We are a small art workshop and build talking figures to order, each for one customer: a collector, a café, a small gallery. We want a one-eyed art robot on its own low stool. It talks, looks at whoever speaks to it, lifts its brow, and sways gently as it speaks. It should look handmade, and each customer chooses the colours.

It stands on a sideboard or plinth in a dry room at 10 to 30 °C. People watch it; they don't play with it. The owner may turn it by hand, as far and as often as they like, and let go near the front it should settle facing forward. Switched off, it must stand upright by itself. No lead may run to it while it performs. We already supply a 1 A charger for 4.8 V nickel-metal hydride packs, with a 5.5 × 2.1 mm plug. It must charge from that where it stands. The head travels in its own box, so the customer must be able to fit it without soldering.

| Target | Value |
|---|---|
| Volume | 10 a year |
| Standing area | at most 350 × 200 mm |
| Height | at most 650 mm |
| Mass | at most 3.5 kg |
| Sway | at least 6° each way, a full sway taking 2 s or more |
| At rest, switched off | within 3° of upright |
| Turning by hand | all round, without limit |
| Gaze | at least 20° to each side |
| Brow | at least 25° up and down from its middle |
| Speech | understood at 2 m in a quiet room |
| Running time | 3 h at a mean 2.5 W |
| Parts, materials and outside work | about €500, for a selling price near €1,500 |

**Design reasoning**

### What the brief comes down to

Two demands shape everything: the figure turns without limit, and it stands up unpowered. The first means that no lead may cross the pivot. The second means that gravity must do the righting. So head, rod and a platform under the stool become one pendulum, with its centre of gravity just below the pivot and the supply on board.

### Choosing what makes it sway

| Question | Taken | Rejected | Why it loses |
|---|---|---|---|
| Sway | free pendulum, rocked by a moving weight | driven two-axis joint under the head | a 0.45 kg head 0.25 m up, leaning 7°, needs 0.13 N·m all the time; two servos; leads twist |
| Seat | ball on three rolling units | plain cup | friction 0.1 × 17 N × 40 mm = 0.07 N·m, the righting moment at 12°: it would stick where it stopped |
| Drive | one weight swinging about the rod | two weights on slides | a second servo and its guides, against the cost aim |
| Cells | on the platform | in the stool | the supply would cross the pivot |

### A ball that rolls and rights itself

An 80 mm ball sits on an aluminium tube, its centre 201 mm above the floor. That leaves 10 mm under the cells at rest. The pendulum weighs an estimated 1.7 kg with its centre of gravity 20 mm under the ball's centre, so it rights itself with 17 N × 0.020 m = 0.34 N·m per radian. The period should be about 2.3 s. At 40 mm the righting moment would double, the period would drop to about 1.6 s and the same weight would lean it half as far.

Each steel unit carries 17 N / (3 × cos 45°) = 8 N on a small spot, an estimated 145 MPa. Rolling would also strip paint. The ball is therefore phenolic, blue throughout and polished. A steel hoop 1.2 mm off the ball keeps it from lifting straight out.

The tube is 15 × 2 mm. Its 11 mm bore passes the widest lead plug, 9.8 × 3.6 mm, or 10.4 mm across corners.

### Stops, trim and finding the front

A rubber sleeve on the rod meets the seat ring at 16°. At that angle the long end of the platform would strike a leg, so two lobes along the platform stop it at 12.5° there, which leaves 3.8 mm. A flat on the rod clocks the sleeve.

Plywood varies in density, so balance must be adjustable. Two trim weights on the hub give 1500 g·mm between them: 0.0147 N·m / 0.34 = 2.5° in any direction. One magnet in the ball and one in the stool draw the face forward with up to 0.045 N·m, which a hand easily overcomes.

Mass in the head is expensive. A gram at the shelf, 216 mm up, needs 216 / 153 = 1.4 g of ballast. Shelf and face board are pocketed where it can't be seen from the front.

### Swinging the weight

A 120 g steel cylinder hangs 42 mm from the rod between two clear plates, visible through the platform. With its arm it gives about 6000 g·mm. At 45° that is 0.042 N·m sideways, and 0.042 / 0.34 = 7° of lean. At 45° the cylinder is still 2.6 mm from the tray's spacers.

A standard servo turns ±90°, so a 25-tooth pinion drives a 50-tooth gear on a 6802 bearing round the hub. The platform sits 48° off the face, so the figure leans and nods together.

| Axis | Needed | Available |
|---|---|---|
| Weight | 0.006 kg·m × 9.81 × sin 16° / 2 = 0.008 N·m; 180° in 2.3 s = 78°/s | 0.35 N·m, 300°/s |
| Eye | under 0.01 N·m, estimated for 50 g | 0.06 N·m |
| Brow | under 0.001 N·m for 3.5 g | 0.06 N·m |

The weight servo is far stronger than its task. It takes a stock module 1 pinion, and its 40 g sits where mass is useful. At its peak of 0.54 N·m the teeth see 0.54 / 0.0125 = 43 N, about 19 MPa in the gear. Strokes run steadily over one natural period. Strokes of half that time would drive the figure into its stop, so the controller doesn't use them.

### A head that looks and listens

The centre of the 56 mm eye stands 45 mm in front of the face, on a yoke. The camera fills it, so its servo goes behind the face and turns it through a parallelogram link with 13 mm cranks. A second small servo carries the brow directly. The camera board may run 35 K over the room, or 65 °C on the warmest day, so the eyeball's front is ABS.

A 57 mm speaker hangs under the shelf and speaks up through a 52 mm hole, with the bowl as a box behind it.

### Power and leads

The charger fixes four NiMH cells in series: 4.8 V × 2 Ah = 9.6 Wh. They hang under the tray and serve as ballast. A resettable fuse sits on the holder's plus terminal, followed by the main switch. Switched off, the cells lie on the charging socket in a well in the platform.

Four leads climb inside the rod to keyed sockets in the neck. Loops let the tray down 30 mm for service. The weight servo's lead goes round the platform's edge.

### Pieces and processes for ten a year

| Pieces | Material | Process and what it asks |
|---|---|---|
| Stool top, neck cheeks, shelf, face board, lugs, speaker clamp, platform | plywood | routed; inside corners rounded |
| Legs | plywood | sawn, routed, drilled |
| Head bracket, back strip | pine | sawn; drilled or routed |
| Neck plates | phenolic laminate | routed |
| Pivot ball | phenolic laminate | turned, drilled, polished |
| Seat ring | acetal | turned, milled |
| Rod, hub | aluminium | turned; milled or drilled |
| Hoop, foot brackets | S235 steel | laser cut, bent |
| Weight arm, ballast, trim weights | S235 steel | laser cut flat |
| Weight / gear | 11SMnPb30 / C45 steel | turned / turned and hobbed |
| Tray plates | acrylic | laser cut; flat outlines |
| Eye link | acetal | laser cut, drilled |
| Link bushes | brass | turned |
| Yoke, servo carrier, plug block | PETG | filament printed |
| Eyeball front | ABS | filament printed, skimmed, painted |
| Eyeball back, pupil, brow | resin | resin printed |
| Iris ring | maple | turned |
| Bowl | PETG sheet | vacuum formed over one mould; an injection mould would never pay |
| Pads, gasket, sleeve | felt, foam, rubber | cut flat |
| Controller | FR4 | ordered board |

Servos, pinion, bearing, ball units, magnets, speaker, camera, cells, switch, connectors and screws are bought.

### Putting it together and taking it apart

1. Glue the stool and screw a bracket to either side of each foot; press the ball units into the ring and screw it underneath.
2. Fit ball, magnet and sleeve to the rod; close the neck round rod and harness.
3. Lower the rod through the stool and screw down the hoop.
4. With the stool on blocks, fit the platform before the head, so that the body can't flip over. Then add the tray and cells.
5. Slide the head between the neck plates; two screws and four plugs complete it.
6. Set the trim weights.
7. At the customer's, screw the four brackets to the sideboard or plinth before the head goes on. Four 4 × 16 mm wood screws for this come in the box.

For a change of cells these four screws come out first. Worn cells come out downwards, again with the stool on blocks.

### Against the brief

| Target | Verdict |
|---|---|
| Volume | met: the forming mould is the only large tool |
| Standing area | met by the stool, 316 × 172 mm; facing forward, the neck overhangs it by 22 mm at the back |
| Height | met: 569 mm upright |
| Mass | estimated at 2.8 kg, to be weighed; a fifth more still passes |
| Sway | 7° and 2.3 s calculated; to be tested |
| Upright at rest | missed if switched off in mid-stroke: the weight stays at the side and holds the figure 7° or more over. Before release, the supply must be made to hold at switch-off until the weight is back in the middle. Still to be worked out are a transistor that bypasses the switch, the leads that feed it and tell the controller of the switch-off, and a cut-off in case the controller hangs. When the cells fall to 4.4 V, the controller brings the weight to the middle before it rests the servos. With the weight in the middle, trim covers 2.5° of imbalance; rolling friction to be tested |
| Turning | met: no lead crosses the pivot and nothing stops it |
| Settling forward | to be tested; the magnets act only near the front |
| Gaze, brow | met: ±25° and ±30° |
| Looking at whoever speaks | not shown: the camera finds faces, but one microphone gives no direction; how to pick the speaker among several faces must be worked out |
| Speech at 2 m | to be tested |
| Running time | 9.6 / 2.5 = 3.8 h on paper, less the low-voltage reserve; to be tested |
| Room temperature | camera warmth to be tested |
| Charger, no lead in use | met; one hand must steady the platform while the other plugs in |
| Head without soldering | met: two screws and four keyed plugs |
| Choice of colours | met for the painted stool top, platform, hoop, brackets and eyeball front; for ball and neck plates it depends on the laminates on sale, to be settled with the supplier |
| Cost | not costed, and to be priced against the €500 before release; the single weight drive, formed bowl, stock pinion and hobby servos serve it |

The main weakness is a push. The slim legs alone give only 35.5 mm of foot in front of the centre, so at the stop about 27 N × 35.5 / 450 mm = 2 N on the face would tip the figure forwards or backwards. Sideways it would take about 9 N. I keep the slender stool, but 2.8 kg falling off a sideboard can hurt someone: four steel brackets therefore screw its feet to the sideboard or plinth. Whether customers accept four screw holes there has still to be asked; without the screws the danger remains. At 20 N on the face, the two brackets in front hold (20 × 450 − 27 × 35.5) / 83.5 = 96 N between them, which bends their 1.5 mm steel at about 75 MPa; it yields at 235 MPa. Drawing them down 0.5 mm to the sideboard or plinth, against the felt pads under the feet, loads them further, and that sum is still to be done. Hoop, stop and the brackets' screws then have to take harder pushes, and must be tested for them before release. The model still lacks the supply that holds at switch-off. At the stop, a push of over about 1 N may also roll the ball off its units into the cup 0.7 mm away, from which it should drop back; the push test must include this.

design.py (build123d, millimetres) builds the pieces and their assembly, and ends with product, the parts list, where each made piece names the folder of its shop programs. Its other words: bodies: what moves as one, the first standing still; joins: how the copies of a body hold; joints: a tree, each at 0 in the pose drawn; holds_by: the pair that keeps a setting, or hand, or load; loops: pins that close a linkage; couples: gears, screws, belts and cables; cables: drawn only; order: each copy with the way it comes from, and how far; show: about six seconds of the product at work; yearly: how many are made in a year; spec: the ratings, loads, sizes and flows of such a product; turn: leaves its place by turning; drives: what moves each axis; tolerances: datums, sizes and fits that matter, by piece. Part 1 of 3:

FILE: design.py
"""Talking one-eyed art robot: head, rod and platform are one pendulum that sways on a ball in a low stool."""

import math

from build123d import *


UP = (Align.CENTER, Align.CENTER, Align.MIN)
DOWN = (Align.CENTER, Align.CENTER, Align.MAX)


def sin(degrees):
    return math.sin(math.radians(degrees))


def cos(degrees):
    return math.cos(math.radians(degrees))


def tan(degrees):
    return math.tan(math.radians(degrees))


def polar(radius, degrees):
    return radius * cos(degrees), radius * sin(degrees)


NOD = -4  # about x
LEAN = 5.5  # about y
TURN = 6  # about the rod
EYE_YAW = -10
BROW_ANGLE = 153

NOD_RANGE, LEAN_RANGE = (-15, 12), (-12, 14)
SERVO_RANGE = 90
EYE_RANGE = 25
BROW_RANGE = 30

# Screw holes
M2_CLEAR, M3_CLEAR, M4_CLEAR = 2.3, 3.4, 4.5
M3_SINK = 6.8  # ISO 10642
WOOD_PILOT = 2  # for 2.9 and 2.5 mm screws
PLASTIC_PILOT, SMALL_PILOT, CASE_PILOT = 2.5, 1.7, 1.2  # for 2.9, 2 and 1.6 mm screws
SMALL_SCREW_L = 8

# Stool
STOOL_H = 193
TOP_L, TOP_W, BOARD_T = 270, 172, 22
TOP_EDGE = 2
OPENING_D = 85
END_HOLE_X, END_HOLE_D, END_HOLE_DEPTH = 125, 3, 9
UNDER_Z = STOOL_H - BOARD_T
SPLAY = 19
LEG_X = 88  # middle of a leg at the top's underside
LEG_W = 72
TENON_W, TENON_R = 52, 3
SHOULDER = 4.5  # housed so deep, along the leg
HOUSING_W = 79
WOOD_FIT = 0.2
PAD_L, PAD_W, PAD_T, PAD_R = 71, 21, 2, 1  # under the whole foot
FOOT_X = LEG_X + (UNDER_Z - PAD_T) * tan(SPLAY)

# Brackets at the sides of the feet, of the hoop's sheet: 4 x 16 wood screws from the box hold them to the sideboard or plinth
FOOT_BRACKET_W, FOOT_BRACKET_H, FOOT_BRACKET_L, FOOT_BRACKET_R = 18, 18, 20, 4
FOOT_BRACKET_Z = 0.5  # clear of the sideboard until the screws draw them down
FOOT_HOLD_Y, FOOT_SCREW_X, FOOT_SCREW_Z, FOOT_SCREW_DEPTH = 12, 5, 12, 15.5
FOOT_BRACKET_X = LEG_X + (UNDER_Z - FOOT_BRACKET_Z - FOOT_SCREW_Z) * tan(SPLAY)

# Pivot ball and rod; heights are from the ball's centre
BALL_D, BALL_FLAT_D = 80, 21
BALL_RISE = 8  # of its centre over the stool
PIVOT_Z = STOOL_H + BALL_RISE
BALL_BORE = 15.08  # 19/32 reamer
BALL_END = math.sqrt(BALL_D**2 - BALL_FLAT_D**2) / 2
BALL_HOLLOW_D, BALL_HOLLOW_Z = 34, -17  # from below, inside the tracks of the transfer units
SHIM_BORE, SHIM_T = 15.1, 0.5  # DIN 988, on the upper flat
ROD_D, ROD_WALL = 15, 2
ROD_LOW, ROD_HIGH = -104, 112
PIN_D, PIN_SEAT_D, BALL_PIN_L, BALL_PIN_IN = 3, 3.1, 32, 5.7

# The rubber stop meets the seat ring at 16 degrees. Its two lobes lie along the platform and meet it at 12.5, which keeps the platform
# 3.8 mm off the legs at every heading. A flat on the rod clocks it
SLEEVE_D, SLEEVE_BORE, SLEEVE_L, SLEEVE_Z = 21, 14.6, 10, -58
LOBE_REACH, LOBE_W = 13.5, 8
SLEEVE_FLAT, SLEEVE_SEAT_L = 6.7, 10.4
STOP_ANGLE = 16

# Two magnets, one in the ball and one in the stool, draw the face to the front with up to 0.045 N m and let a hand turn it all round.
# They lie on the axis about which the weight rocks the figure
MAGNET_D, MAGNET_L, MAGNET_HOLE_D = 12, 20, 12.1
MAGNET_DIP, MAGNET_IN, MAGNET_OUT = 21, 12, 45  # below the ball's equator; the inner end of each from the middle
MAGNET_SLOT_W, MAGNET_SLOT_L, MAGNET_SLOT_R, MAGNET_RELIEF_D = 12.2, 24, 3.1, 4

# Seat ring with three ball transfer units
RING_D, RING_BODY_D, RING_FOOT_D = 124, 92, 59
RING_RECESS_D, RING_SUNK, RING_FLANGE, RING_H = 125.5, 7, 4, 30
RING_TOP = UNDER_Z + RING_SUNK - PIVOT_Z
RING_CUP_R = BALL_D / 2 + 0.7  # the ball runs on the units, clear of the cup
RING_SCREWS = [polar(56, a) for a in (90, 210, 330)]
RING_SCREW_DEPTH = 13
UNIT_PLACES, UNIT_ANGLE = (30, 150, 270), 45
UNIT_BALL, UNIT_CUP, UNIT_UP, UNIT_OUT, UNIT_RIM, UNIT_RIM_T = 12, 18, 9.5, 6.5, 22, 2
UNIT_SEAT = BALL_D / 2 + UNIT_OUT
UNIT_HOLE_D, UNIT_HOLE_DEPTH, UNIT_SPOT_D, UNIT_SPOT_RUN = 17.9, 7, 23, 8  # the holes go through

# Hoop: a strap that leans back over the ball and keeps it in its seat
HOOP_T, HOOP_R, HOOP_TILT = 1.5, 41.2, 36
HOOP_FRONT, HOOP_BACK = -3, 7
HOOP_BEND = 1.2
TAB_FRONT, TAB_BACK, TAB_X, TAB_R = -9.5, 6.5, 57, 5
HOOP_SCREW_X, HOOP_SCREW_DEPTH = 49, 9.5

# Neck; outlines are (y, z) from the ball's centre
CHEEK_T = 11.2
CHEEK_RELIEF, RELIEF_END = 0.4, 30  # the cheeks meet only behind this y, so that the front screws squeeze the rod
NECK_W = 2 * CHEEK_T
NECK_FRONT, NECK_LOW = -26, 80
NECK_OUTER_Y, NECK_OUTER_R = -13, 121
NECK_INNER_R = 82  # about the bowl's centre
CHEEK_END = 44  # degrees behind the bowl's lowest point
CHANNEL_R, CHANNEL_W, CHANNEL_DEPTH = 90, 9, 4.5  # for the harness
COTTER, NOTCH_FLOOR = (7.8, 102), 6.2  # this screw lies in a notch of the rod, and so clocks the neck
UNDERCUT_W, UNDERCUT_L, UNDERCUT_DEPTH, UNDERCUT_R = 20, 6.2, 7.7, 2.1  # leaves a square shoulder for the rod's end
NECK_DOWELS, DOWEL_L, DOWEL_DEPTH = [(-17, 118), (36, 107)], 12, 6.5  # between the cheeks
NECK_SCREWS = [(-18, 102), COTTER, (53, 125)]
NECK_PLATE_T = 2
HOOK_FRONT, HOOK_LOW, HOOK_HIGH = 32, 1.5, 19  # where the plates reach over the shelf

# Plugs between the neck plates, where the head's leads meet the harness; placed from the middle of the shelf's top
NECK_PLUGS, POCKET_PITCH = {"Brow servo": 3, "Camera": 4, "Eye servo": 3, "Speaker": 2}, 5.3  # ways, from left to right
POCKET_X = {name: (k - 1.5) * POCKET_PITCH for k, name in enumerate(NECK_PLUGS)}
LEAD_PITCH, LEAD_PLUG_T, LEAD_PLUG_L, LEAD_PLUG_IN, SHROUD_WALL, SHROUD_L = 2.54, 2.6, 14, 8, 0.6, 16
BLOCK_Y, BLOCK_Z, BLOCK_FLOOR, BLOCK_H, BLOCK_FRONT, BLOCK_BACK, BLOCK_SCREW = 89.5, -5, 1.5, 10, -7, 13.5, (10, 2)
BLOCK_PEG, PEG_D, PEG_L = (-1.5, 4), 3, 1.8  # into each neck plate

# Head; sizes are from the middle of the shelf's top
HEAD_Y, HEAD_Z, HEAD_PITCH = 4, 216, -9
SHELF_D, SHELF_T, SHELF_REBATE = 158, 6, 1.5
SHELF_POCKET_R, SHELF_RIB, SHELF_POCKET_DEPTH, POCKET_CORNER = 58, 16, 4, 8  # from inside the bowl: a light head lets the figure right itself
SOUND_D, SOUND_Y = 52, -39
SPEAKER_BOLT_X = 37
LEAD_HOLE, LEAD_HOLE_D = (22, 46), 7.5  # passes the speaker's plug
FACE_W, FACE_H, FACE_WIDEST, FACE_T = 158, 152, 31, 4
FACE_FRONT = -9
FACE_BACK = FACE_FRONT + FACE_T
FACE_POCKET_X, FACE_RIM, FACE_POCKET_DEPTH = -4, 7, 1.5  # in its back, beside the servo carrier
FACE_TENON_W, FACE_TENON_X, RELIEF_D = 20, 55, 3.2
STRIP_L, STRIP_SIDE, STRIP_LAND, STRIP_MITRE = 156, 15.5, 1, 12
BOWL_R, BOWL_WALL, BOWL_Z = 75.5, 0.8, -6
BOWL_BAND_R, BOWL_BAND_Z, BOWL_STEP = 76.5, -12, 1.5
BOWL_FLANGE_D = 158
SPIGOT_D = 2 * (BOWL_BAND_R - BOWL_WALL) - 2
BOWL_SCREW_PLACES, BOWL_SCREW_Z, BOWL_HOLE_D = (10, 170), -9, 2.5
BOWL_LUG_W, BOWL_LUG_L, BOWL_LUG_T, BOWL_LUG_R, BOWL_LUG_PILOT = 20, 16, 6, BOWL_BAND_R - BOWL_WALL - 0.3, 1.5
BRACKET_L, BRACKET_H = 81, 20
BRACKET_BOLTS, BRACKET_SCREWS, BRACKET_SCREW_DEPTH = (40, 66), (12, 53), 11.5
CLAMP_D, CLAMP_T, CLAMP_EAR_D = 66, 6, 13
FOAM_T, FOAM_FITTED = 2, 1.35
SPEAKER_D, SPEAKER_H, SPEAKER_RIM, SPEAKER_GASKET, SPEAKER_SHEET = 57, 17, 3.5, 1, 0.5
SPEAKER_TRAY, SPEAKER_FLOOR, SPEAKER_CUP, SPEAKER_VENT = 9, 45, 29, 6

# Eye; sizes are from its centre, with y up and z along the gaze
EYE_X, EYE_Z, EYE_OUT = -24, 82, 45  # it stands to the brow's side of the face
EYE_R, EYE_WALL, EYE_SEAM = 28, 2, -6
EYE_LIP_R, EYE_LIP_H, EYE_FIT = 25.1, 3, 0.2
EYE_SCREW_ANGLE, EYE_SCREW_SEAT = 127, 27.7
EYE_OPENING = (-42, 62)  # degrees from straight behind
IRIS_D, IRIS_T, IRIS_EDGE = 36, 3, 1
EYE_FLAT = math.sqrt(EYE_R**2 - IRIS_D**2 / 4)
PUPIL_D, PUPIL_SEAT_D, PUPIL_HOLE_D, PUPIL_STEPS = 21, 21.2, 7, 5
MIC_ANGLE, MIC_R, MIC_L, MIC_W = -55, 19.4, 7, 1.6
MIC_D, MIC_H, MIC_PITCH, MIC_SEAT_D, MIC_BOSS_W, MIC_Z = 4, 1.5, 1.7, 4.2, 6.5, 14  # the capsule behind the port
CAMERA_L, CAMERA_W, CAMERA_T, CAMERA_Z, CAMERA_SCREW_X = 32, 22, 1.2, 8, 13.5
YOKE_W, YOKE_H, YOKE_BASE_H, YOKE_SCREW_Y = 9, 12, 19, 5.5
LUG_Y, LUG_T, LUG_R = YOKE_H / 2 + EYE_FIT, 3, 5
SPINDLE_L, SPINDLE_HOLE_D = 50, 3.2  # the front shell shuts it in
NUT_POCKET, NUT_POCKET_DEPTH = 4.2, 1.2  # for an M2 nut
CRANK, LINK_L, LINK_W, LINK_T = 13, 78, 6.5, 1.5
BUSH_D, BUSH_BORE, BUSH_L, BUSH_FLANGE_D, BUSH_FLANGE_T, LINK_HOLE_D = 3.3, 2.1, 1.9, 5.5, 0.5, 3.4
WINDOW_AT, WINDOW_W, WINDOW_H = (12.5, -1), 10, 14  # in the face, behind the eye
CARRIER_T, CARRIER_X, CARRIER_Y, LEDGE_T = 3, (-23, 7.5), (-28, 37), 6
LEDGE_RAIL = 6  # the ledge is open on its other side, where the servo goes in with its lead

# Brow; its root is given from the eye's centre
BROW_AT = (-14, 13)
BROW_L, BROW_T, BROW_OUT, BROW_BEAD = 33, 4, 24, 5
BROW_HUB_D, BROW_SHANK_D, BROW_HOLE_D, BROW_GAP = 11, 8, 10, 1

# Hobby servos: case, ears, collar and output, with the ears' underside on z = 0
MICRO = dict(length=22.8, width=12.2, ears=32.3, ear_t=2.5, pitch=27.8, rows=(0,), hole=2, up=6.8, down=15.9, axis=6.1,
             collar=11.6, collar_h=4, cover=5.6, spline=4.8, spline_h=3, teeth=21, screw=2, lead_z=-12, grommet=0.3)
LARGE = dict(length=40.4, width=20, ears=54.5, ear_t=2.5, pitch=49.5, rows=(-5, 5), hole=4.4, up=10, down=26.7, axis=10.1,
             collar=13, collar_h=1.6, cover=10, spline=5.9, spline_h=3.8, teeth=25, screw=3, lead_z=-22.7, grommet=2)
SPLINE_DEPTH, SPLINE_SHOULDER = 0.25, 0.3
HORN_REACH, HORN_T, HORN_CAP = 16.5, 1.5, 1.2
MICRO_SPLINE_TOP = MICRO["up"] + MICRO["collar_h"] + MICRO["spline_h"]
HORN_TOP = MICRO_SPLINE_TOP + HORN_CAP
EYE_SERVO_Y = -LUG_Y - HORN_TOP
BROW_SERVO_Z = -EYE_OUT - FACE_T - SPLINE_SHOULDER - MICRO["up"] - MICRO["collar_h"]

# Platform and tray; sizes are from the middle of the platform's top
PLATFORM_Z, PLATFORM_YAW = -135, 48
PLATFORM_W, PLATFORM_L, PLATFORM_T = 97, 149, 9
PLATFORM_EDGE = 1.5
SIGHT_D, SIGHT_Y = 50, 42
PLATE_T, TRAY_GAP = 3, 25
UPPER_Z = -PLATFORM_T - PLATE_T
LOWER_TOP = UPPER_Z - TRAY_GAP
LOWER_Z = LOWER_TOP - PLATE_T
LOWER_W, LOWER_L, LOWER_FRONT = 92, 149, -61
TRAY_BOLTS, TRAY_SPACER_D = [(-39.5, 6), (39.5, 6)], 8
HUB_D, HUB_TOP, HUB_BORE, HUB_WAY, HUB_EDGE = 24, 69, 15.1, 11, 1
HUB_FLOOR = ROD_LOW - PLATFORM_Z
HUB_SEAT_D = 24.1  # in the platform; with the servo's window it sets the gears' centres
FLANGE_D = 44
FLANGE_SCREWS, FLANGE_SINK, FLANGE_CLEAR = [polar(18, a) for a in (20, 160, 270)], 5.2, 2.7  # they fit one way only
PILOT_DEPTH = 7.6
SET_SCREW_D, SET_SCREW_L, SET_SCREW_Z = 4, 6, (38, 50)
DOG_D, DOG_L, DOG_HOLE_D = 2.5, 1.2, 2.6  # ISO 4028: their dogs stand in the rod's wall, and carry and clock the platform
BEARING_D, BEARING_BORE, BEARING_W, BEARING_RING_D = 24, 15, 5, 17.9  # 6802
COLLAR_D, SPIGOT_END = 17.5, -22
CLIP_T, GROOVE_D, GROOVE_W = 1, 14.3, 1.1  # DIN 471 15 x 1
CHAMFER = 0.5
SWITCH_AT, SWITCH_HOLE_D = (34.5, -6.5), 6.2  # its lever throws toward the rod, so that a finger doesn't spin the figure
JACK_AT, JACK_HOLE_D, WELL_W = (34.5, -19), 8.2, 13  # charging socket, in one well with the switch
LEAD_WAY, LEAD_WAY_L, LEAD_WAY_W = (36, -12), 20, 9

# Two trim weights turn on the hub's neck: together they give up to 1500 g mm in any direction, and stand the rod upright
TRIM_Z, TRIM_T, TRIM_SEAT_D, TRIM_BORE, TRIM_RING_D = 55, 6, 22, 22.2, 30
TRIM_ARM, TRIM_ARM_W, TRIM_BOB_D, TRIM_SCREW_D, TRIM_SCREW_L = 46, 8, 18, 3, 5
TRIM_ANGLES = (143, -59)

# Weight drive: the servo's pinion swings the weight about the rod, which leans the figure 7 degrees each way
MODULE, PINION_TEETH, GEAR_TEETH, PINION_BACKLASH, GEAR_BACKLASH = 1, 25, 50, 0.1, 0.2
SERVO_Y = -MODULE * (PINION_TEETH + GEAR_TEETH) / 2
GEAR_Z, GEAR_T, GEAR_LIP_D = -19, 6, 21.5
GEAR_SCREWS = [polar(18, a) for a in (30, 150, 270)]
PINION_Z, PINION_T, PINION_HUB_D = -20.3, 6.8, 11
PINION_TOP = LARGE["ear_t"] - LARGE["up"] - LARGE["collar_h"] - SPLINE_SHOULDER
ARM_T, ARM_W, ARM_RING_D, ARM_HOLE_D, ARM_R = 3, 33, 46, 22.5, 42
WEIGHT_D, WEIGHT_H, WEIGHT_BOSS_D, WEIGHT_BOSS_H = 38, 12, 17, 8.5
WEIGHT_SCREW_X, WEIGHT_THREAD, WEIGHT_EDGE = 13.7, 8.5, 1

# Ballast, cells and controller
BALLAST_T, BALLAST_COUNT = 3, 4
BALLAST_BACK, BALLAST_SLANT, BALLAST_INSET, BALLAST_BAY_D = -38, -15, 4, 35
BALLAST_SCREWS, BALLAST_SLOT = [(-11, -61), (11, -61)], 8
HOLDER_AT = (0, -2)
HOLDER_L, HOLDER_W, HOLDER_H, HOLDER_FLOOR, CELL_PITCH = 58, 62, 15, 1.8, 15
HOLDER_HOLES = [(13, -7.5), (-13, 7.5)]  # along and across the cells
CELL_D, CELL_L = 14.3, 50.3  # IEC HR6
FUSE_L, FUSE_W, FUSE_T, FUSE_TAB_L, FUSE_TAB_W, FUSE_TAB_T = 26, 5.2, 1, 5, 4, 0.2  # strap fuse on the holder's plus eyelet
PCB_W, PCB_L, PCB_T, PCB_Y, PCB_R, PCB_SPACER = 62, 47, 1.6, -35.5, 2, 4
PCB_HOLES, PCB_HOLE_D = [(side * x, y) for x, y in ((27, -2), (24, -19)) for side in (-1, 1)], 3.2
PCB_Z = LOWER_TOP + PCB_SPACER
PH = dict(pitch=2, side=1.95, depth=7.6, height=4.8, pins=6.25, drill=0.75, out=2)  # JST PH and VH, side entry
VH = dict(pitch=3.96, side=1.95, depth=15.4, height=8.5, pins=13.4, drill=1.7, out=2.5)
SOCKETS = {"Camera": (PH, 4, -23), "Speaker": (PH, 2, -13), "Brow servo": (PH, 3, -4), "Eye servo": (PH, 3, 6),
           "Weight servo": (PH, 3, 15.5), "Battery": (VH, 2, 25.5)}  # series, ways and x on the rear edge
POWER_WIRE_D, WIRE_D, FINE_WIRE_D, MIC_WIRE_D, CABLE_D, CABLE_SPREAD = 1.6, 1.4, 1.1, 0.6, 2.4, 1.8

# Frames
BODY = Pos(0, 0, PIVOT_Z) * Rot(0, LEAN, 0) * Rot(NOD, 0, 0) * Rot(0, 0, TURN)
HEAD_ON_BODY = Pos(0, HEAD_Y, HEAD_Z) * Rot(HEAD_PITCH, 0, 0)
HEAD = BODY * HEAD_ON_BODY
EYE = HEAD * Pos(EYE_X, FACE_FRONT - EYE_OUT, EYE_Z) * Rot(90, 0, 0)
EYEBALL = EYE * Rot(0, EYE_YAW, 0)
PLATFORM = BODY * Pos(0, 0, PLATFORM_Z) * Rot(0, 0, PLATFORM_YAW)
FLIP = Rot(180, 0, 0)
PLUS_X, MINUS_X, PLUS_Y, MINUS_Y, PLUS_Z, MINUS_Z = (1, 0, 0), (-1, 0, 0), (0, 1, 0), (0, -1, 0), (0, 0, 1), (0, 0, -1)
LEG_ON_TOP = [Rot(0, 0, a) * Pos(LEG_X, 0, 0) * Rot(0, -SPLAY, 0) for a in (0, 180)]
FOOT_BRACKETS = [Pos(x, side * LEG_W / 2, FOOT_BRACKET_Z) * Rot(0, 0, 90 - 90 * side) for side in (1, -1) for x in (-FOOT_BRACKET_X, FOOT_BRACKET_X)]
UNIT_SEATS = [Rot(0, 0, a) * Rot(0, 180 - UNIT_ANGLE, 0) * Pos(0, 0, UNIT_SEAT) for a in UNIT_PLACES]
MAGNET_IN_BALL = Rot(0, 0, PLATFORM_YAW + 90) * Rot(0, 90 + MAGNET_DIP, 0) * Pos(0, 0, MAGNET_IN)
MAGNET_SLOT = Rot(0, 0, TURN + PLATFORM_YAW + 90) * Pos(MAGNET_OUT, 0, 0)
MAGNET_RELIEFS = [(MAGNET_RELIEF_D / 4, side * (MAGNET_SLOT_W / 2 - MAGNET_RELIEF_D / 4)) for side in (-1, 1)]
SET_SCREWS = [Rot(0, 0, 90 - PLATFORM_YAW) * Pos(0, 0, z) * Rot(0, 90, 0) for z in SET_SCREW_Z]
MIC = Rot(0, 0, MIC_ANGLE) * Pos(MIC_R, 0, MIC_Z) * Rot(0, 0, 90)


def on_neck(y, z):
    """A point of the head's middle plane, in the neck's outline."""
    point = (HEAD_ON_BODY * Pos(0, y, z)).position
    return point.Y, point.Z


def ear_holes(servo):
    middle = servo["axis"] - servo["length"] / 2
    return [(middle + side * servo["pitch"] / 2, y) for side in (-1, 1) for y in servo["rows"]]


def spline_outline(servo):
    """Corners of a servo's serrated output."""
    count = 2 * servo["teeth"]
    return [polar(servo["spline"] / 2 - SPLINE_DEPTH * (k % 2), 360 * k / count) for k in range(count)]


def gear_outline(teeth, backlash):
    """Involute teeth of 20 degrees, one of them on +x."""
    pitch = MODULE * teeth / 2
    base, tip, root = pitch * cos(20), pitch + MODULE, pitch - 1.25 * MODULE
    start = max(base, root)

    def half_angle(radius):
        pressure = math.acos(base / radius)
        return math.degrees((math.pi * MODULE / 2 - backlash) / (2 * pitch) + tan(20) - math.radians(20) - math.tan(pressure) + pressure)

    radii = [start + (tip - start) * (k / 5) ** 1.5 for k in range(6)]
    step, foot = 360 / teeth, half_angle(start)
    with BuildSketch() as outline:
        with BuildLine():
            for k in range(teeth):
                a = k * step
                for side in (-1, 1):
                    Spline([polar(r, a + side * half_angle(r)) for r in radii])
                    if start > root:
                        Line(polar(root, a + side * foot), polar(start, a + side * foot))
                ThreePointArc(polar(tip, a - half_angle(tip)), polar(tip, a), polar(tip, a + half_angle(tip)))
                ThreePointArc(polar(root, a + foot), polar(root, a + step / 2), polar(root, a + step - foot))
        make_face()
    return outline.sketch


BOWL_ON_NECK = on_neck(0, BOWL_Z)
SERVO_SCREWS = [(-x, SERVO_Y + y) for x, y in ear_holes(LARGE)]
HOLDER = Pos(*HOLDER_AT, LOWER_Z) * FLIP
HOLDER_SCREWS = [tuple((HOLDER * Pos(x, y, 0)).position)[:2] for x, y in HOLDER_HOLES]
PCB_SCREWS = [(x, PCB_Y + y) for x, y in PCB_HOLES]


# ---------------------------------------------------------------- stool
def make_stool_top():
    with BuildPart() as top:
        with BuildSketch():
            Ellipse(TOP_L / 2, TOP_W / 2)
            Circle(OPENING_D / 2, mode=Mode.SUBTRACT)
        extrude(amount=BOARD_T)
        fillet(top.edges().group_by(Axis.Z)[-1], TOP_EDGE)
        Cylinder(RING_RECESS_D / 2, RING_SUNK, align=UP, mode=Mode.SUBTRACT)  # recess for the seat ring
        for leg in LEG_ON_TOP:
            with BuildSketch(Plane(leg)):
                RectangleRounded(BOARD_T + WOOD_FIT, TENON_W + WOOD_FIT, TENON_R + WOOD_FIT / 2)
            extrude(amount=2 * BOARD_T, mode=Mode.SUBTRACT)
            with BuildSketch(Plane(leg).offset(SHOULDER)):
                RectangleRounded(BOARD_T + WOOD_FIT, HOUSING_W, TENON_R + WOOD_FIT / 2)
            extrude(amount=-BOARD_T, mode=Mode.SUBTRACT)
        with Locations(*[(x, y, RING_SUNK) for x, y in RING_SCREWS]):
            Cylinder(WOOD_PILOT / 2, RING_SCREW_DEPTH, align=UP, mode=Mode.SUBTRACT)
        with BuildSketch(Plane(MAGNET_SLOT)):
            RectangleRounded(MAGNET_SLOT_L, MAGNET_SLOT_W, MAGNET_SLOT_R, align=(Align.MIN, Align.CENTER))
            with Locations(*MAGNET_RELIEFS):
                Circle(MAGNET_RELIEF_D / 2)
        extrude(amount=RING_SUNK + MAGNET_SLOT_W, mode=Mode.SUBTRACT)
        with Locations((-HOOP_SCREW_X, 0, BOARD_T), (HOOP_SCREW_X, 0, BOARD_T)):
            Cylinder(WOOD_PILOT / 2, HOOP_SCREW_DEPTH, align=DOWN, mode=Mode.SUBTRACT)
        with Locations((-END_HOLE_X, 0, BOARD_T), (END_HOLE_X, 0, BOARD_T)):
            Cylinder(END_HOLE_D / 2, END_HOLE_DEPTH, align=DOWN, mode=Mode.SUBTRACT)
    return top.part


LEG_HIGH = BOARD_T / cos(SPLAY)
LEG_LOW = -(UNDER_Z - PAD_T) / cos(SPLAY)


def make_leg():
    with BuildPart() as leg:
        with BuildSketch(Plane.XY.offset(SHOULDER)) as board:
            Rectangle(BOARD_T, LEG_W)
            fillet(board.vertices().group_by(Axis.X)[-1], TOP_EDGE)
        extrude(amount=LEG_LOW - BOARD_T)
        with BuildSketch(Plane.XY.offset(SHOULDER)):
            RectangleRounded(BOARD_T, TENON_W, TENON_R)
        extrude(amount=2 * BOARD_T)
        level = (sin(SPLAY), 0, cos(SPLAY))
        split(bisect_by=Plane((0, 0, LEG_HIGH), z_dir=level), keep=Keep.BOTTOM)
        split(bisect_by=Plane((0, 0, LEG_LOW), z_dir=level), keep=Keep.TOP)
        with Locations(*[Rot(0, SPLAY, 0) * Pos(FOOT_BRACKET_X + x - LEG_X, y, FOOT_BRACKET_Z + FOOT_SCREW_Z - UNDER_Z) * Rot(90, 0, 0)
                         for x in (-FOOT_SCREW_X, FOOT_SCREW_X) for y in (-LEG_W / 2, LEG_W / 2)]):
            Cylinder(WOOD_PILOT / 2, 2 * FOOT_SCREW_DEPTH, mode=Mode.SUBTRACT)  # for the foot brackets
    return leg.part


def make_foot_pad():
    with BuildPart() as pad:
        with BuildSketch():
            RectangleRounded(PAD_W, PAD_L, PAD_R)
        extrude(amount=PAD_T)
    return pad.part


def make_foot_bracket():
    """Its upright stands against y = 0, and its foot points along y."""
    bend = HOOP_T + HOOP_BEND
    outer, inner = bend - bend * cos(45), bend - HOOP_BEND * cos(45)
    with BuildPart() as bracket:
        with BuildSketch(Plane.YZ):
            with BuildLine():
                ThreePointArc((0, bend), (outer, outer), (bend, 0))
                Polyline((bend, 0), (FOOT_BRACKET_L, 0), (FOOT_BRACKET_L, HOOP_T), (bend, HOOP_T))
                ThreePointArc((bend, HOOP_T), (inner, inner), (HOOP_T, bend))
                Polyline((HOOP_T, bend), (HOOP_T, FOOT_BRACKET_H), (0, FOOT_BRACKET_H), (0, bend))
            make_face()
        extrude(amount=FOOT_BRACKET_W / 2, both=True)
        fillet(bracket.edges().filter_by(Axis.Z).group_by(Axis.Y)[-1] + bracket.edges().filter_by(Axis.Y).group_by(Axis.Z)[-1], FOOT_BRACKET_R)
        with Locations((0, FOOT_HOLD_Y, 0)):
            Hole(M4_CLEAR / 2)
        with Locations(*[Location((x, 0, FOOT_SCREW_Z), (90, 0, 0)) for x in (-FOOT_SCREW_X, FOOT_SCREW_X)]):
            Hole(M3_CLEAR / 2)
    return bracket.part


def stop_radius(z):
    """The cone that the stop sleeve sweeps."""
    return -z * tan(STOP_ANGLE) + SLEEVE_D / 2 / cos(STOP_ANGLE)


RING_LOW = RING_TOP - RING_H
RING_MOUTH = (math.sqrt(RING_CUP_R**2 - RING_TOP**2), RING_TOP)
RING_THROAT = polar(RING_CUP_R, STOP_ANGLE + math.degrees(math.asin(SLEEVE_D / 2 / RING_CUP_R)) - 90)
RING_KNEE = RING_TOP - RING_FLANGE - (RING_BODY_D - RING_FOOT_D) / 2


def make_seat_ring():
    with BuildPart() as ring:
        with BuildSketch(Plane.XZ):
            with BuildLine():
                RadiusArc(RING_MOUTH, RING_THROAT, RING_CUP_R)
                Polyline(RING_THROAT, (stop_radius(RING_LOW), RING_LOW), (RING_FOOT_D / 2, RING_LOW), (RING_FOOT_D / 2, RING_KNEE),
                         (RING_BODY_D / 2, RING_TOP - RING_FLANGE), (RING_D / 2, RING_TOP - RING_FLANGE), (RING_D / 2, RING_TOP - CHAMFER),
                         (RING_D / 2 - CHAMFER, RING_TOP), RING_MOUTH)
            make_face()
        revolve(axis=Axis.Z)
        for seat in UNIT_SEATS:
            with BuildSketch(Plane(seat)):  # the spot face runs out into the stop cone
                SlotCenterPoint((UNIT_SPOT_RUN / 2, 0), (0, 0), UNIT_SPOT_D)
            extrude(amount=-2 * UNIT_OUT, mode=Mode.SUBTRACT)
        with Locations(*UNIT_SEATS):
            Cylinder(UNIT_HOLE_D / 2, UNIT_HOLE_DEPTH, align=UP, mode=Mode.SUBTRACT)
        with Locations(*RING_SCREWS):
            Hole(M3_CLEAR / 2)
    return ring.part


HOOP_OUTER = HOOP_R + HOOP_T
HOOP_KNEE = -BALL_RISE + HOOP_T + HOOP_BEND  # where the legs end and the bends begin


def hoop_edge(offset, z):
    """The y at which an edge of the strap passes the height z."""
    return offset / cos(HOOP_TILT) + z * tan(HOOP_TILT)


def make_hoop():
    front, back = hoop_edge(HOOP_FRONT, HOOP_KNEE), hoop_edge(HOOP_BACK, HOOP_KNEE)
    leaning = Plane(Rot(-HOOP_TILT, 0, 0) * Pos(0, HOOP_BACK, 0) * Rot(90, 0, 0))
    with BuildPart() as hoop:
        with BuildSketch(leaning):
            Circle(HOOP_OUTER)
            Circle(HOOP_R, mode=Mode.SUBTRACT)
            Rectangle(HOOP_OUTER, HOOP_OUTER, align=Align.MIN, mode=Mode.INTERSECT)
        extrude(amount=HOOP_BACK - HOOP_FRONT)
        with BuildSketch(Plane.YZ.offset(HOOP_R)):
            Polygon(polar(HOOP_FRONT, -HOOP_TILT), (front, HOOP_KNEE), (back, HOOP_KNEE), polar(HOOP_BACK, -HOOP_TILT), align=None)
        extrude(amount=HOOP_T, dir=(1, 0, 0))
        with BuildSketch(Plane.XZ.offset(-back)):
            with Locations((HOOP_OUTER + HOOP_BEND, HOOP_KNEE)):
                Circle(HOOP_BEND + HOOP_T)
                Circle(HOOP_BEND, mode=Mode.SUBTRACT)
                Rectangle(2 * HOOP_T, 2 * HOOP_T, align=Align.MAX, mode=Mode.INTERSECT)
        extrude(amount=back - front)
        with BuildSketch(Plane.XY.offset(-BALL_RISE)) as tab:
            with Locations((HOOP_OUTER + HOOP_BEND, TAB_FRONT)):
                Rectangle(TAB_X - HOOP_OUTER - HOOP_BEND, TAB_BACK - TAB_FRONT, align=Align.MIN)
            fillet(tab.vertices().group_by(Axis.X)[-1], TAB_R)
            with Locations((HOOP_SCREW_X, 0)):
                Circle(M3_CLEAR / 2, mode=Mode.SUBTRACT)
        extrude(amount=HOOP_T)
        mirror(about=Plane.YZ)
    return hoop.part


# ---------------------------------------------------------------- rod and neck
BALL_HOLLOW_RIM = -math.sqrt(BALL_D**2 - BALL_HOLLOW_D**2) / 2


def make_pivot_ball():
    with BuildPart() as ball:
        with BuildSketch(Plane.XZ):
            with BuildLine():
                ThreePointArc((BALL_HOLLOW_D / 2, BALL_HOLLOW_RIM), (BALL_D / 2, 0), (BALL_FLAT_D / 2, BALL_END))
                Polyline((BALL_FLAT_D / 2, BALL_END), (BALL_BORE / 2 + CHAMFER, BALL_END), (BALL_BORE / 2, BALL_END - CHAMFER),
                         (BALL_BORE / 2, BALL_HOLLOW_Z), (BALL_HOLLOW_D / 2, BALL_HOLLOW_Z), (BALL_HOLLOW_D / 2, BALL_HOLLOW_RIM))
            make_face()
        revolve(axis=Axis.Z)
        with Locations(Rot(-90, 0, 0)):
            Cylinder(PIN_SEAT_D / 2, BALL_D, align=UP, mode=Mode.SUBTRACT)  # for the locking pin
        with Locations(MAGNET_IN_BALL):
            Cylinder(MAGNET_HOLE_D / 2, BALL_D, align=UP, mode=Mode.SUBTRACT)
    return ball.part


def make_rod():
    across = (Align.CENTER, Align.MIN, Align.CENTER)
    with BuildPart() as rod:
        with BuildSketch(Plane.XY.offset(ROD_LOW)):
            Circle(ROD_D / 2)
            Circle(ROD_D / 2 - ROD_WALL, mode=Mode.SUBTRACT)
        extrude(amount=ROD_HIGH - ROD_LOW)
        chamfer(rod.edges().filter_by(GeomType.CIRCLE).group_by(SortBy.RADIUS)[-1], CHAMFER)
        with Locations(Rot(-90, 0, 0)):
            Cylinder(PIN_SEAT_D / 2, ROD_D, align=UP, mode=Mode.SUBTRACT)
        with Locations(*[Location((0, 0, PLATFORM_Z + z), (-90, 0, 0)) for z in SET_SCREW_Z]):
            Cylinder(DOG_HOLE_D / 2, ROD_D, align=UP, mode=Mode.SUBTRACT)
        with Locations((0, NOTCH_FLOOR, COTTER[1])):
            Box(ROD_D, ROD_WALL, M3_CLEAR, align=across, mode=Mode.SUBTRACT)
        with Locations((0, SLEEVE_FLAT, SLEEVE_Z + SLEEVE_L / 2)):
            Box(ROD_D, ROD_WALL, SLEEVE_SEAT_L, align=across, mode=Mode.SUBTRACT)
    return rod.part


def make_stop_sleeve():
    with BuildSketch() as bore:
        Circle(SLEEVE_BORE / 2)
        with Locations((0, SLEEVE_FLAT - (ROD_D - SLEEVE_BORE) / 2)):
            Rectangle(ROD_D, ROD_D, align=(Align.CENTER, Align.MIN), mode=Mode.SUBTRACT)
    with BuildPart() as sleeve:
        with BuildSketch():
            Circle(SLEEVE_D / 2)
            SlotOverall(2 * LOBE_REACH, LOBE_W, rotation=PLATFORM_YAW + 90)
            add(bore.sketch, mode=Mode.SUBTRACT)
        extrude(amount=SLEEVE_L)
    return sleeve.part


def neck_crescent():
    """The sweep of the neck, under and behind the bowl."""
    with BuildSketch() as crescent:
        with Locations((NECK_OUTER_Y, NECK_LOW + NECK_OUTER_R)):
            Circle(NECK_OUTER_R)
        with Locations((NECK_FRONT, NECK_LOW)):
            Rectangle(NECK_OUTER_Y - NECK_FRONT, NECK_OUTER_R, align=Align.MIN)
            Rectangle(2 * NECK_OUTER_R, 2 * NECK_OUTER_R, align=Align.MIN, mode=Mode.INTERSECT)
        with Locations(BOWL_ON_NECK):
            Circle(NECK_INNER_R, mode=Mode.SUBTRACT)
    return crescent.sketch


def cheek_outline():
    crescent = neck_crescent()
    with BuildSketch() as outline:
        add(crescent)
        with Locations(Pos(*BOWL_ON_NECK) * Rot(0, 0, CHEEK_END)):
            Rectangle(2 * NECK_OUTER_R, 4 * NECK_OUTER_R, align=(Align.MIN, Align.CENTER), mode=Mode.SUBTRACT)
        with Locations(BOWL_ON_NECK):
            Rectangle(4 * NECK_OUTER_R, 2 * NECK_OUTER_R, align=(Align.CENTER, Align.MIN), mode=Mode.SUBTRACT)
    return outline.sketch


CHANNEL_FOOT = (0, (ROD_HIGH + BOWL_ON_NECK[1] - CHANNEL_R) / 2), (0, ROD_HIGH)


def make_left_neck_cheek():
    outline = cheek_outline()
    with BuildPart() as cheek:
        extrude(outline, amount=CHEEK_T)
        with Locations((RELIEF_END, 0, CHEEK_T)):
            Box(NECK_OUTER_R, HEAD_Z, CHEEK_RELIEF, align=(Align.MAX, Align.MIN, Align.MAX), mode=Mode.SUBTRACT)
        with Locations(Location((0, 0, CHEEK_T), (-90, 0, 0))):
            Cylinder(ROD_D / 2, ROD_HIGH, align=UP, mode=Mode.SUBTRACT)
        with BuildSketch(Plane.XY.offset(CHEEK_T)):
            with Locations((0, ROD_HIGH - UNDERCUT_L / 2)):
                RectangleRounded(UNDERCUT_W, UNDERCUT_L, UNDERCUT_R)
        extrude(amount=-UNDERCUT_DEPTH, mode=Mode.SUBTRACT)
        with BuildSketch(Plane.XY.offset(CHEEK_T)):
            with Locations(BOWL_ON_NECK):
                SlotArc(CenterArc((0, 0), CHANNEL_R, -90, CHEEK_END + 5, mode=Mode.PRIVATE), CHANNEL_W)
            SlotCenterPoint(*CHANNEL_FOOT, CHANNEL_W)  # narrower than the rod's bore, so that the leads don't touch its edge
        extrude(amount=-CHANNEL_DEPTH, mode=Mode.SUBTRACT)
        with Locations(*NECK_SCREWS):
            Hole(M3_CLEAR / 2)
        with Locations(*[(y, z, CHEEK_T) for y, z in NECK_DOWELS]):
            Cylinder(PIN_SEAT_D / 2, DOWEL_DEPTH, align=DOWN, mode=Mode.SUBTRACT)
    return cheek.part


def make_right_neck_cheek():
    left = make_left_neck_cheek()
    with BuildPart() as cheek:
        mirror(left, about=Plane.YZ)
    return cheek.part


PLATE_BOLTS = [on_neck(BLOCK_Y + BLOCK_SCREW[0], BLOCK_Z + BLOCK_SCREW[1])] + [on_neck(y, BRACKET_H / 2) for y in BRACKET_BOLTS]
PLATE_HOLES = NECK_SCREWS + PLATE_BOLTS + [on_neck(BLOCK_Y + BLOCK_PEG[0], BLOCK_Z + BLOCK_PEG[1])]


def make_neck_plate():
    crescent = neck_crescent()
    with BuildPart() as plate:
        with BuildSketch() as outline:
            add(crescent)
            with Locations(Pos(*on_neck(HOOK_FRONT, HOOK_LOW)) * Rot(0, 0, HEAD_PITCH)):
                Rectangle(NECK_INNER_R + 5 - HOOK_FRONT, HOOK_HIGH, align=Align.MIN)
            with Locations(Pos(*on_neck(0, HOOK_HIGH)) * Rot(0, 0, HEAD_PITCH)):
                Rectangle(4 * NECK_OUTER_R, 2 * NECK_OUTER_R, align=(Align.CENTER, Align.MIN), mode=Mode.SUBTRACT)
            fillet(outline.vertices().sort_by(Axis.X)[-1], 20)
            fillet([v for v in outline.vertices() if v.Y > NECK_LOW + NECK_OUTER_R and v.X < HEAD_Y + NECK_INNER_R + 1], 2)
        extrude(amount=NECK_PLATE_T)
        with Locations(*PLATE_HOLES):
            Hole(M3_CLEAR / 2)
    return plate.part


def shroud_size(ways):
    return LEAD_PLUG_T + 2 * SHROUD_WALL, ways * LEAD_PITCH + 2 * SHROUD_WALL


def make_plug_block():
    """Its origin lies on the floor of the pockets."""
    with BuildPart() as block:
        with Locations((0, BLOCK_FRONT, -BLOCK_FLOOR)):
            Box(NECK_W, BLOCK_BACK - BLOCK_FRONT, BLOCK_H, align=(Align.CENTER, Align.MIN, Align.MIN))
        with Locations(Location((0, *BLOCK_PEG), (0, 90, 0))):
            Cylinder(PEG_D / 2, NECK_W + 2 * PEG_L)
        pegs = block.faces().sort_by(Axis.X)
        chamfer(pegs[0].edges() + pegs[-1].edges(), CHAMFER)
        for name, ways in NECK_PLUGS.items():
            with Locations((POCKET_X[name], 0, 0)):
                Box(*[side + 0.3 for side in shroud_size(ways)], BLOCK_H, align=UP, mode=Mode.SUBTRACT)
                Box(LEAD_PLUG_T, ways * LEAD_PITCH, BLOCK_FLOOR, align=DOWN, mode=Mode.SUBTRACT)  # open under every contact
        with Locations(Location((0, *BLOCK_SCREW), (0, 90, 0))):
            Hole(M3_CLEAR / 2)
    return block.part


def make_head_bracket():
    with BuildPart() as bracket:
        with Locations((0, FACE_BACK, 0)):
            Box(NECK_W, BRACKET_L, BRACKET_H, align=(Align.CENTER, Align.MIN, Align.MIN))
        with Locations(*[Location((0, y, BRACKET_H / 2), (0, 90, 0)) for y in BRACKET_BOLTS]):
            Hole(M3_CLEAR / 2)
        with Locations(*[(0, y, 0) for y in BRACKET_SCREWS]):
            Cylinder(WOOD_PILOT / 2, BRACKET_SCREW_DEPTH, align=UP, mode=Mode.SUBTRACT)
    return bracket.part


# ---------------------------------------------------------------- head
SPEAKER_BOLTS = [(-SPEAKER_BOLT_X, SOUND_Y), (SPEAKER_BOLT_X, SOUND_Y)]


def shelf_pockets():
    with BuildSketch() as pockets:
        Circle(SHELF_POCKET_R)
        Rectangle(SHELF_D, SHELF_D, align=(Align.CENTER, Align.MAX), mode=Mode.SUBTRACT)
        Rectangle(SHELF_RIB, SHELF_D, mode=Mode.SUBTRACT)
        fillet(pockets.vertices(), POCKET_CORNER)
    return pockets.sketch


def make_shelf():
    pockets = Pos(0, 0, -SHELF_T) * shelf_pockets()
    with BuildPart() as shelf:
        Cylinder(SHELF_D / 2, SHELF_T - SHELF_REBATE, align=DOWN)  # the rim runs on behind the face
        Cylinder(SPIGOT_D / 2, SHELF_T, align=DOWN)  # leads the bowl on
        with BuildSketch():
            with Locations((0, SOUND_Y)):
                Circle(SOUND_D / 2)
            with Locations(*[(side * FACE_TENON_X, FACE_FRONT + FACE_T / 2) for side in (-1, 1)]):
                SlotCenterToCenter(FACE_TENON_W, FACE_T + WOOD_FIT)
        extrude(amount=-SHELF_T, mode=Mode.SUBTRACT)
        extrude(pockets, amount=SHELF_POCKET_DEPTH, mode=Mode.SUBTRACT)
        with Locations(*SPEAKER_BOLTS):
            Hole(M4_CLEAR / 2)
        with Locations(*[(0, y) for y in BRACKET_SCREWS]):
            Hole(M3_CLEAR / 2)
        with Locations(LEAD_HOLE):
            Hole(LEAD_HOLE_D / 2)
    return shelf.part


YOKE_SCREWS = [(0, -YOKE_SCREW_Y), (0, YOKE_SCREW_Y)]


def face_pocket():
    low, shoulder, crown = [(cos(a) * (FACE_W / 2 - FACE_RIM), FACE_WIDEST + sin(a) * (FACE_H - FACE_WIDEST - FACE_RIM)) for a in (0, 30, 65)]
    with BuildSketch() as pocket:
        with BuildLine():
            ThreePointArc(low, shoulder, crown)
            Polyline(crown, (FACE_POCKET_X, FACE_H - FACE_RIM), (FACE_POCKET_X, FACE_WIDEST), low)
        make_face()
        fillet(pocket.vertices(), POCKET_CORNER)
    return pocket.sketch


def make_face_board():
    pocket = face_pocket()
    with BuildPart() as face:
        with BuildSketch():
            with Locations((0, FACE_WIDEST)):
                Ellipse(FACE_W / 2, FACE_H - FACE_WIDEST)
            Rectangle(2 * FACE_W, FACE_H, align=(Align.CENTER, Align.MAX), mode=Mode.SUBTRACT)
            with Locations((-FACE_TENON_X, 0), (FACE_TENON_X, 0)):
                Rectangle(FACE_TENON_W, SHELF_T, align=(Align.CENTER, Align.MAX))
                with GridLocations(FACE_TENON_W + RELIEF_D, 0, 2, 1):
                    Circle(RELIEF_D / 2, mode=Mode.SUBTRACT)
            with Locations((EYE_X, EYE_Z)):
                with Locations(WINDOW_AT):
                    RectangleRounded(WINDOW_W, WINDOW_H, 2, mode=Mode.SUBTRACT)
                with Locations(BROW_AT):
                    Circle(BROW_HOLE_D / 2, mode=Mode.SUBTRACT)
                with Locations(*YOKE_SCREWS):
                    Circle(M3_CLEAR / 2, mode=Mode.SUBTRACT)
        extrude(amount=FACE_T)
        extrude(pocket, amount=FACE_POCKET_DEPTH, dir=PLUS_Z, mode=Mode.SUBTRACT)
    return face.part


STRIP_SECTION = [(0, 0), (0, STRIP_SIDE), (-STRIP_LAND, STRIP_SIDE), (-STRIP_SIDE, STRIP_LAND), (-STRIP_SIDE, 0)]


def make_back_strip():
    with BuildPart() as strip:
        with BuildSketch(Plane.YZ):
            Polygon(*STRIP_SECTION, align=None)
        extrude(amount=STRIP_L / 2, both=True)
        for side in (-1, 1):
            split(bisect_by=Plane((side * STRIP_L / 2, 0, 0), z_dir=(side * cos(STRIP_MITRE), -sin(STRIP_MITRE), 0)), keep=Keep.BOTTOM)
        with Locations((0, SOUND_Y - FACE_FRONT)):
            Cylinder(SOUND_D / 2, STRIP_SIDE, align=UP, mode=Mode.SUBTRACT)
    return strip.part


BOWL_TOP = SHELF_REBATE - SHELF_T
BOWL_SCREWS = [Rot(0, 0, a) * Pos(BOWL_BAND_R - 0.05, 0, BOWL_SCREW_Z) * Rot(0, 90, 0) for a in BOWL_SCREW_PLACES]


def bowl_room(wall):
    """The bowl as a solid body, less a wall: a band at the rim, a small step, and the sphere."""
    radius, band, step = BOWL_R - wall, BOWL_BAND_R - wall, BOWL_BAND_Z - BOWL_STEP
    with BuildPart() as room:
        with BuildSketch(Plane.XZ):
            with BuildLine():
                knee = (math.sqrt(radius**2 - (step - BOWL_Z) ** 2), step)
                Polyline((0, BOWL_Z - radius), (0, BOWL_TOP), (band, BOWL_TOP), (band - 0.2, BOWL_BAND_Z), knee)
                RadiusArc(knee, (0, BOWL_Z - radius), radius)
            make_face()
        revolve(axis=Axis.Z)
    return room.part


def make_bowl():
    outside, inside = bowl_room(0), bowl_room(BOWL_WALL)
    with BuildPart() as bowl:
        add(outside)
        with Locations((0, 0, BOWL_TOP)):
            Cylinder(BOWL_FLANGE_D / 2, BOWL_WALL, align=DOWN)
        add(inside, mode=Mode.SUBTRACT)
        with Locations(*BOWL_SCREWS):
            Cylinder(BOWL_HOLE_D / 2, 4 * BOWL_WALL, mode=Mode.SUBTRACT)
    return bowl.part


def make_bowl_lug():
    """Its origin lies on the bowl's axis, at the height of the screw."""
    with BuildPart() as lug:
        with BuildSketch():
            Circle(BOWL_LUG_R)
            with Locations((BOWL_LUG_R, 0)):
                Rectangle(2 * BOWL_LUG_L, BOWL_LUG_W, mode=Mode.INTERSECT)
        extrude(amount=BOWL_LUG_T / 2, both=True)
        with Locations(Location((BOWL_LUG_R, 0, 0), (0, 90, 0))):
            Cylinder(BOWL_LUG_PILOT / 2, SMALL_SCREW_L, align=DOWN, mode=Mode.SUBTRACT)
    return lug.part


def make_speaker_gasket():
    with BuildPart() as gasket:
        Cylinder(SPEAKER_D / 2, FOAM_T, align=UP)
        Hole(SOUND_D / 2)
    return gasket.part


CLAMP_RECESS_D, CLAMP_RECESS = SPEAKER_D + 2 * WOOD_FIT, FOAM_FITTED + SPEAKER_GASKET + SPEAKER_SHEET


def make_speaker_clamp():
    with BuildPart() as clamp:
        with BuildSketch() as outline:
            Circle(CLAMP_D / 2)
            SlotCenterToCenter(2 * SPEAKER_BOLT_X, CLAMP_EAR_D)
            fillet([v for v in outline.vertices() if abs(v.X) < CLAMP_D / 2], 4)
            Circle(SOUND_D / 2, mode=Mode.SUBTRACT)
        extrude(amount=-CLAMP_T)
        Cylinder(CLAMP_RECESS_D / 2, CLAMP_RECESS, align=DOWN, mode=Mode.SUBTRACT)
        with Locations((-SPEAKER_BOLT_X, 0), (SPEAKER_BOLT_X, 0)):
            Hole(M4_CLEAR / 2)
    return clamp.part


# ---------------------------------------------------------------- eye and brow
EYE_SCREW = Rot(0, 0, EYE_SCREW_ANGLE) * Rot(0, 90, 0) * Pos(0, 0, EYE_SCREW_SEAT)
CAMERA_SCREWS = [(-CAMERA_SCREW_X, 0), (CAMERA_SCREW_X, 0)]

def make_eyeball_front():
    inner, mouth, lid = EYE_R - EYE_WALL, EYE_LIP_R + EYE_FIT, EYE_FLAT - EYE_WALL
    with BuildPart() as boss:
        with BuildSketch(Plane(MIC)):
            SlotOverall(MIC_L + 2 * MIC_W, MIC_BOSS_W)
        extrude(amount=lid - MIC_Z)
        Sphere(inner + 1, mode=Mode.INTERSECT)
    with BuildPart() as shell:
        with BuildSketch(Plane.XZ):
            with BuildLine():
                seam, knee = (math.sqrt(EYE_R**2 - EYE_SEAM**2), EYE_SEAM), (mouth, math.sqrt(inner**2 - mouth**2))
                eave = (math.sqrt(inner**2 - lid**2), lid)
                RadiusArc((IRIS_D / 2, EYE_FLAT), seam, EYE_R)
                Polyline(seam, (mouth, EYE_SEAM), knee)
                RadiusArc(eave, knee, inner)
                Polyline(eave, (PUPIL_SEAT_D / 2, lid), (PUPIL_SEAT_D / 2, EYE_FLAT), (IRIS_D / 2, EYE_FLAT))
            make_face()
        revolve(axis=Axis.Z)
        with Locations(*[(x, y, CAMERA_Z + CAMERA_T) for x, y in CAMERA_SCREWS]):
            Cylinder(2.6, lid + 1 - CAMERA_Z - CAMERA_T, align=UP)
            Cylinder(SMALL_PILOT / 2, SMALL_SCREW_L, align=UP, mode=Mode.SUBTRACT)
        with Locations(EYE_SCREW):
            Cylinder(4, 1, align=UP, mode=Mode.SUBTRACT)
            Cylinder(M3_CLEAR / 2, 4, align=DOWN, mode=Mode.SUBTRACT)
        add(boss.part)
        with Locations(MIC):
            Cylinder(MIC_SEAT_D / 2, MIC_H, align=UP, mode=Mode.SUBTRACT)
        with BuildSketch(Plane(MIC).offset(MIC_H)):
            SlotOverall(MIC_L, MIC_W)
        extrude(amount=EYE_FLAT - MIC_Z, mode=Mode.SUBTRACT)
    return shell.part


def make_eyeball_back():
    inner, lip_in = EYE_R - EYE_WALL, EYE_LIP_R - EYE_WALL
    with BuildPart() as tongue:
        with Locations(Rot(0, 0, EYE_SCREW_ANGLE) * Pos(EYE_LIP_R, 0, EYE_SEAM)):
            Box(7.5, 8, 10, align=(Align.MAX, Align.CENTER, Align.MIN))
        Cylinder(EYE_LIP_R, 2 * EYE_R, mode=Mode.INTERSECT)
    with BuildPart() as lugs:
        for y, reach in ((LUG_Y + LUG_T, LUG_R), (-LUG_Y, CRANK + LUG_R)):
            with BuildSketch(Plane.XZ.offset(-y)) as lug:
                with Locations((-LUG_R, LUG_R)):
                    Rectangle(LUG_R + reach, LUG_R + EYE_R, align=(Align.MIN, Align.MAX))
                fillet(lug.vertices().group_by(Axis.Y)[-1], LUG_R - 1)
            extrude(amount=LUG_T)
        Sphere(inner + 1, mode=Mode.INTERSECT)
    with BuildPart() as shell:
        with BuildSketch(Plane.XZ):
            with BuildLine():
                seam, knee = (math.sqrt(EYE_R**2 - EYE_SEAM**2), EYE_SEAM), (lip_in, -math.sqrt(inner**2 - lip_in**2))
                RadiusArc(seam, (0, -EYE_R), EYE_R)
                Line((0, -EYE_R), (0, -inner))
                RadiusArc(knee, (0, -inner), inner)
                Polyline(knee, (lip_in, EYE_SEAM + EYE_LIP_H), (EYE_LIP_R - CHAMFER, EYE_SEAM + EYE_LIP_H),
                         (EYE_LIP_R, EYE_SEAM + EYE_LIP_H - CHAMFER), (EYE_LIP_R, EYE_SEAM), seam)
            make_face()
        revolve(axis=Axis.Z)
        with BuildSketch(Plane.XZ):
            Polygon((0, 0), polar(3 * EYE_R, EYE_OPENING[0] - 90), polar(3 * EYE_R, EYE_OPENING[1] - 90), align=None)
        extrude(amount=LUG_Y, both=True, mode=Mode.SUBTRACT)
        add(lugs.part)
        add(tongue.part)
        with Locations(Rot(90, 0, 0)):
            Cylinder(SPINDLE_HOLE_D / 2, 2 * (LUG_Y + LUG_T), mode=Mode.SUBTRACT)
        with Locations(Location((CRANK, -LUG_Y, 0), (90, 0, 0))):
            Cylinder(M2_CLEAR / 2, LUG_T, align=UP, mode=Mode.SUBTRACT)
        with BuildSketch(Plane.XZ.offset(LUG_Y + LUG_T)):
            with Locations((CRANK, 0)):
                RegularPolygon(NUT_POCKET / 2, 6, major_radius=False)
        extrude(amount=-NUT_POCKET_DEPTH, mode=Mode.SUBTRACT)
        with Locations(EYE_SCREW):
            Cylinder(PLASTIC_PILOT / 2, 11, align=DOWN, mode=Mode.SUBTRACT)
    return shell.part


def make_iris_ring():
    with BuildPart() as iris:
        Cylinder(IRIS_D / 2, IRIS_T, align=UP)
        fillet(iris.edges().sort_by(Axis.Z)[-1], IRIS_EDGE)
        Hole(PUPIL_SEAT_D / 2)
    return iris.part


def make_pupil():
    """A stepped lens hood."""
    high = EYE_WALL + IRIS_T
    with BuildPart() as pupil:
        Cylinder(PUPIL_D / 2, high, align=UP)
        for k in range(PUPIL_STEPS + 1):
            with Locations((0, 0, high * k / (PUPIL_STEPS + 1))):
                Cylinder(PUPIL_HOLE_D / 2 + 1.2 * k, high, align=UP, mode=Mode.SUBTRACT)
    return pupil.part


def make_eye_yoke():
    with BuildPart() as yoke:
        with BuildSketch(Plane.YZ):
            with BuildLine():
                half = Polyline((0, -EYE_OUT), (YOKE_BASE_H / 2, -EYE_OUT), (YOKE_BASE_H / 2, 11 - EYE_OUT), (YOKE_H / 2, -EYE_R - 1), (YOKE_H / 2, 0), (0, 0))
                mirror(half, about=Plane.YZ)
            make_face()
        extrude(amount=YOKE_W / 2, both=True)
        with Locations(Rot(90, 0, 0)):
            Cylinder(YOKE_W / 2, YOKE_H)
            Hole(SPINDLE_HOLE_D / 2)
        with Locations(*[(x, y, -EYE_OUT) for x, y in YOKE_SCREWS]):
            Cylinder(PLASTIC_PILOT / 2, 10, align=UP, mode=Mode.SUBTRACT)
    return yoke.part


def make_eye_link():
    with BuildPart() as link:
        with BuildSketch():
            SlotCenterPoint((0, LINK_L / 2), (0, 0), LINK_W)
        extrude(amount=LINK_T)
        with Locations((0, 0), (0, LINK_L)):
            Hole(LINK_HOLE_D / 2)
    return link.part


def make_link_bush():
    with BuildPart() as bush:
        Cylinder(BUSH_D / 2, BUSH_L, align=UP)
        with Locations((0, 0, BUSH_L)):
            Cylinder(BUSH_FLANGE_D / 2, BUSH_FLANGE_T, align=UP)
        Hole(BUSH_BORE / 2)
    return bush.part


EYE_SERVO = Pos(0, EYE_SERVO_Y, -LINK_L) * Rot(-90, 0, 0) * Rot(0, 0, 90)
BROW_SERVO = Pos(*BROW_AT, BROW_SERVO_Z) * Rot(0, 0, -90)
CARRIER_Z = -EYE_OUT - FACE_T


def make_servo_carrier():
    middle = MICRO["axis"] - MICRO["length"] / 2
    with BuildPart() as carrier:
        with BuildSketch(Plane.XY.offset(CARRIER_Z)):
            with Locations((CARRIER_X[0], CARRIER_Y[0])):
                RectangleRounded(CARRIER_X[1] - CARRIER_X[0], CARRIER_Y[1] - CARRIER_Y[0], 3, align=Align.MIN)
        extrude(amount=-CARRIER_T)
        with Locations((-LEDGE_RAIL / 2, EYE_SERVO_Y, CARRIER_Z)):  # ledge for the eye servo
            Box(MICRO["width"] + LEDGE_RAIL, LEDGE_T, LINK_L + CARRIER_Z + 13, align=(Align.CENTER, Align.MAX, Align.MAX))
        with Locations(BROW_SERVO):  # saddle for the brow servo
            with Locations((middle, 0, MICRO["ear_t"])):
                Box(MICRO["ears"] + 2, MICRO["width"] - 3, CARRIER_Z - BROW_SERVO_Z - MICRO["ear_t"], align=UP)
            with Locations(*[(x, y, MICRO["ear_t"]) for x, y in ear_holes(MICRO)]):
                Cylinder(SMALL_PILOT / 2, SMALL_SCREW_L - 1, align=UP, mode=Mode.SUBTRACT)
        with Locations(EYE_SERVO):
            with Locations(*ear_holes(MICRO)):
                Cylinder(SMALL_PILOT / 2, LEDGE_T, align=DOWN, mode=Mode.SUBTRACT)
        with Locations(EYE_SERVO * Pos(middle, 0, 0), BROW_SERVO * Pos(middle, 0, 0)):
            Box(MICRO["length"] + 0.8, MICRO["width"] + 0.5, 24, mode=Mode.SUBTRACT)
        with Locations(*[(x, y, CARRIER_Z) for x, y in YOKE_SCREWS]):
            Cylinder(M3_CLEAR / 2, CARRIER_T, align=DOWN, mode=Mode.SUBTRACT)
    return carrier.part
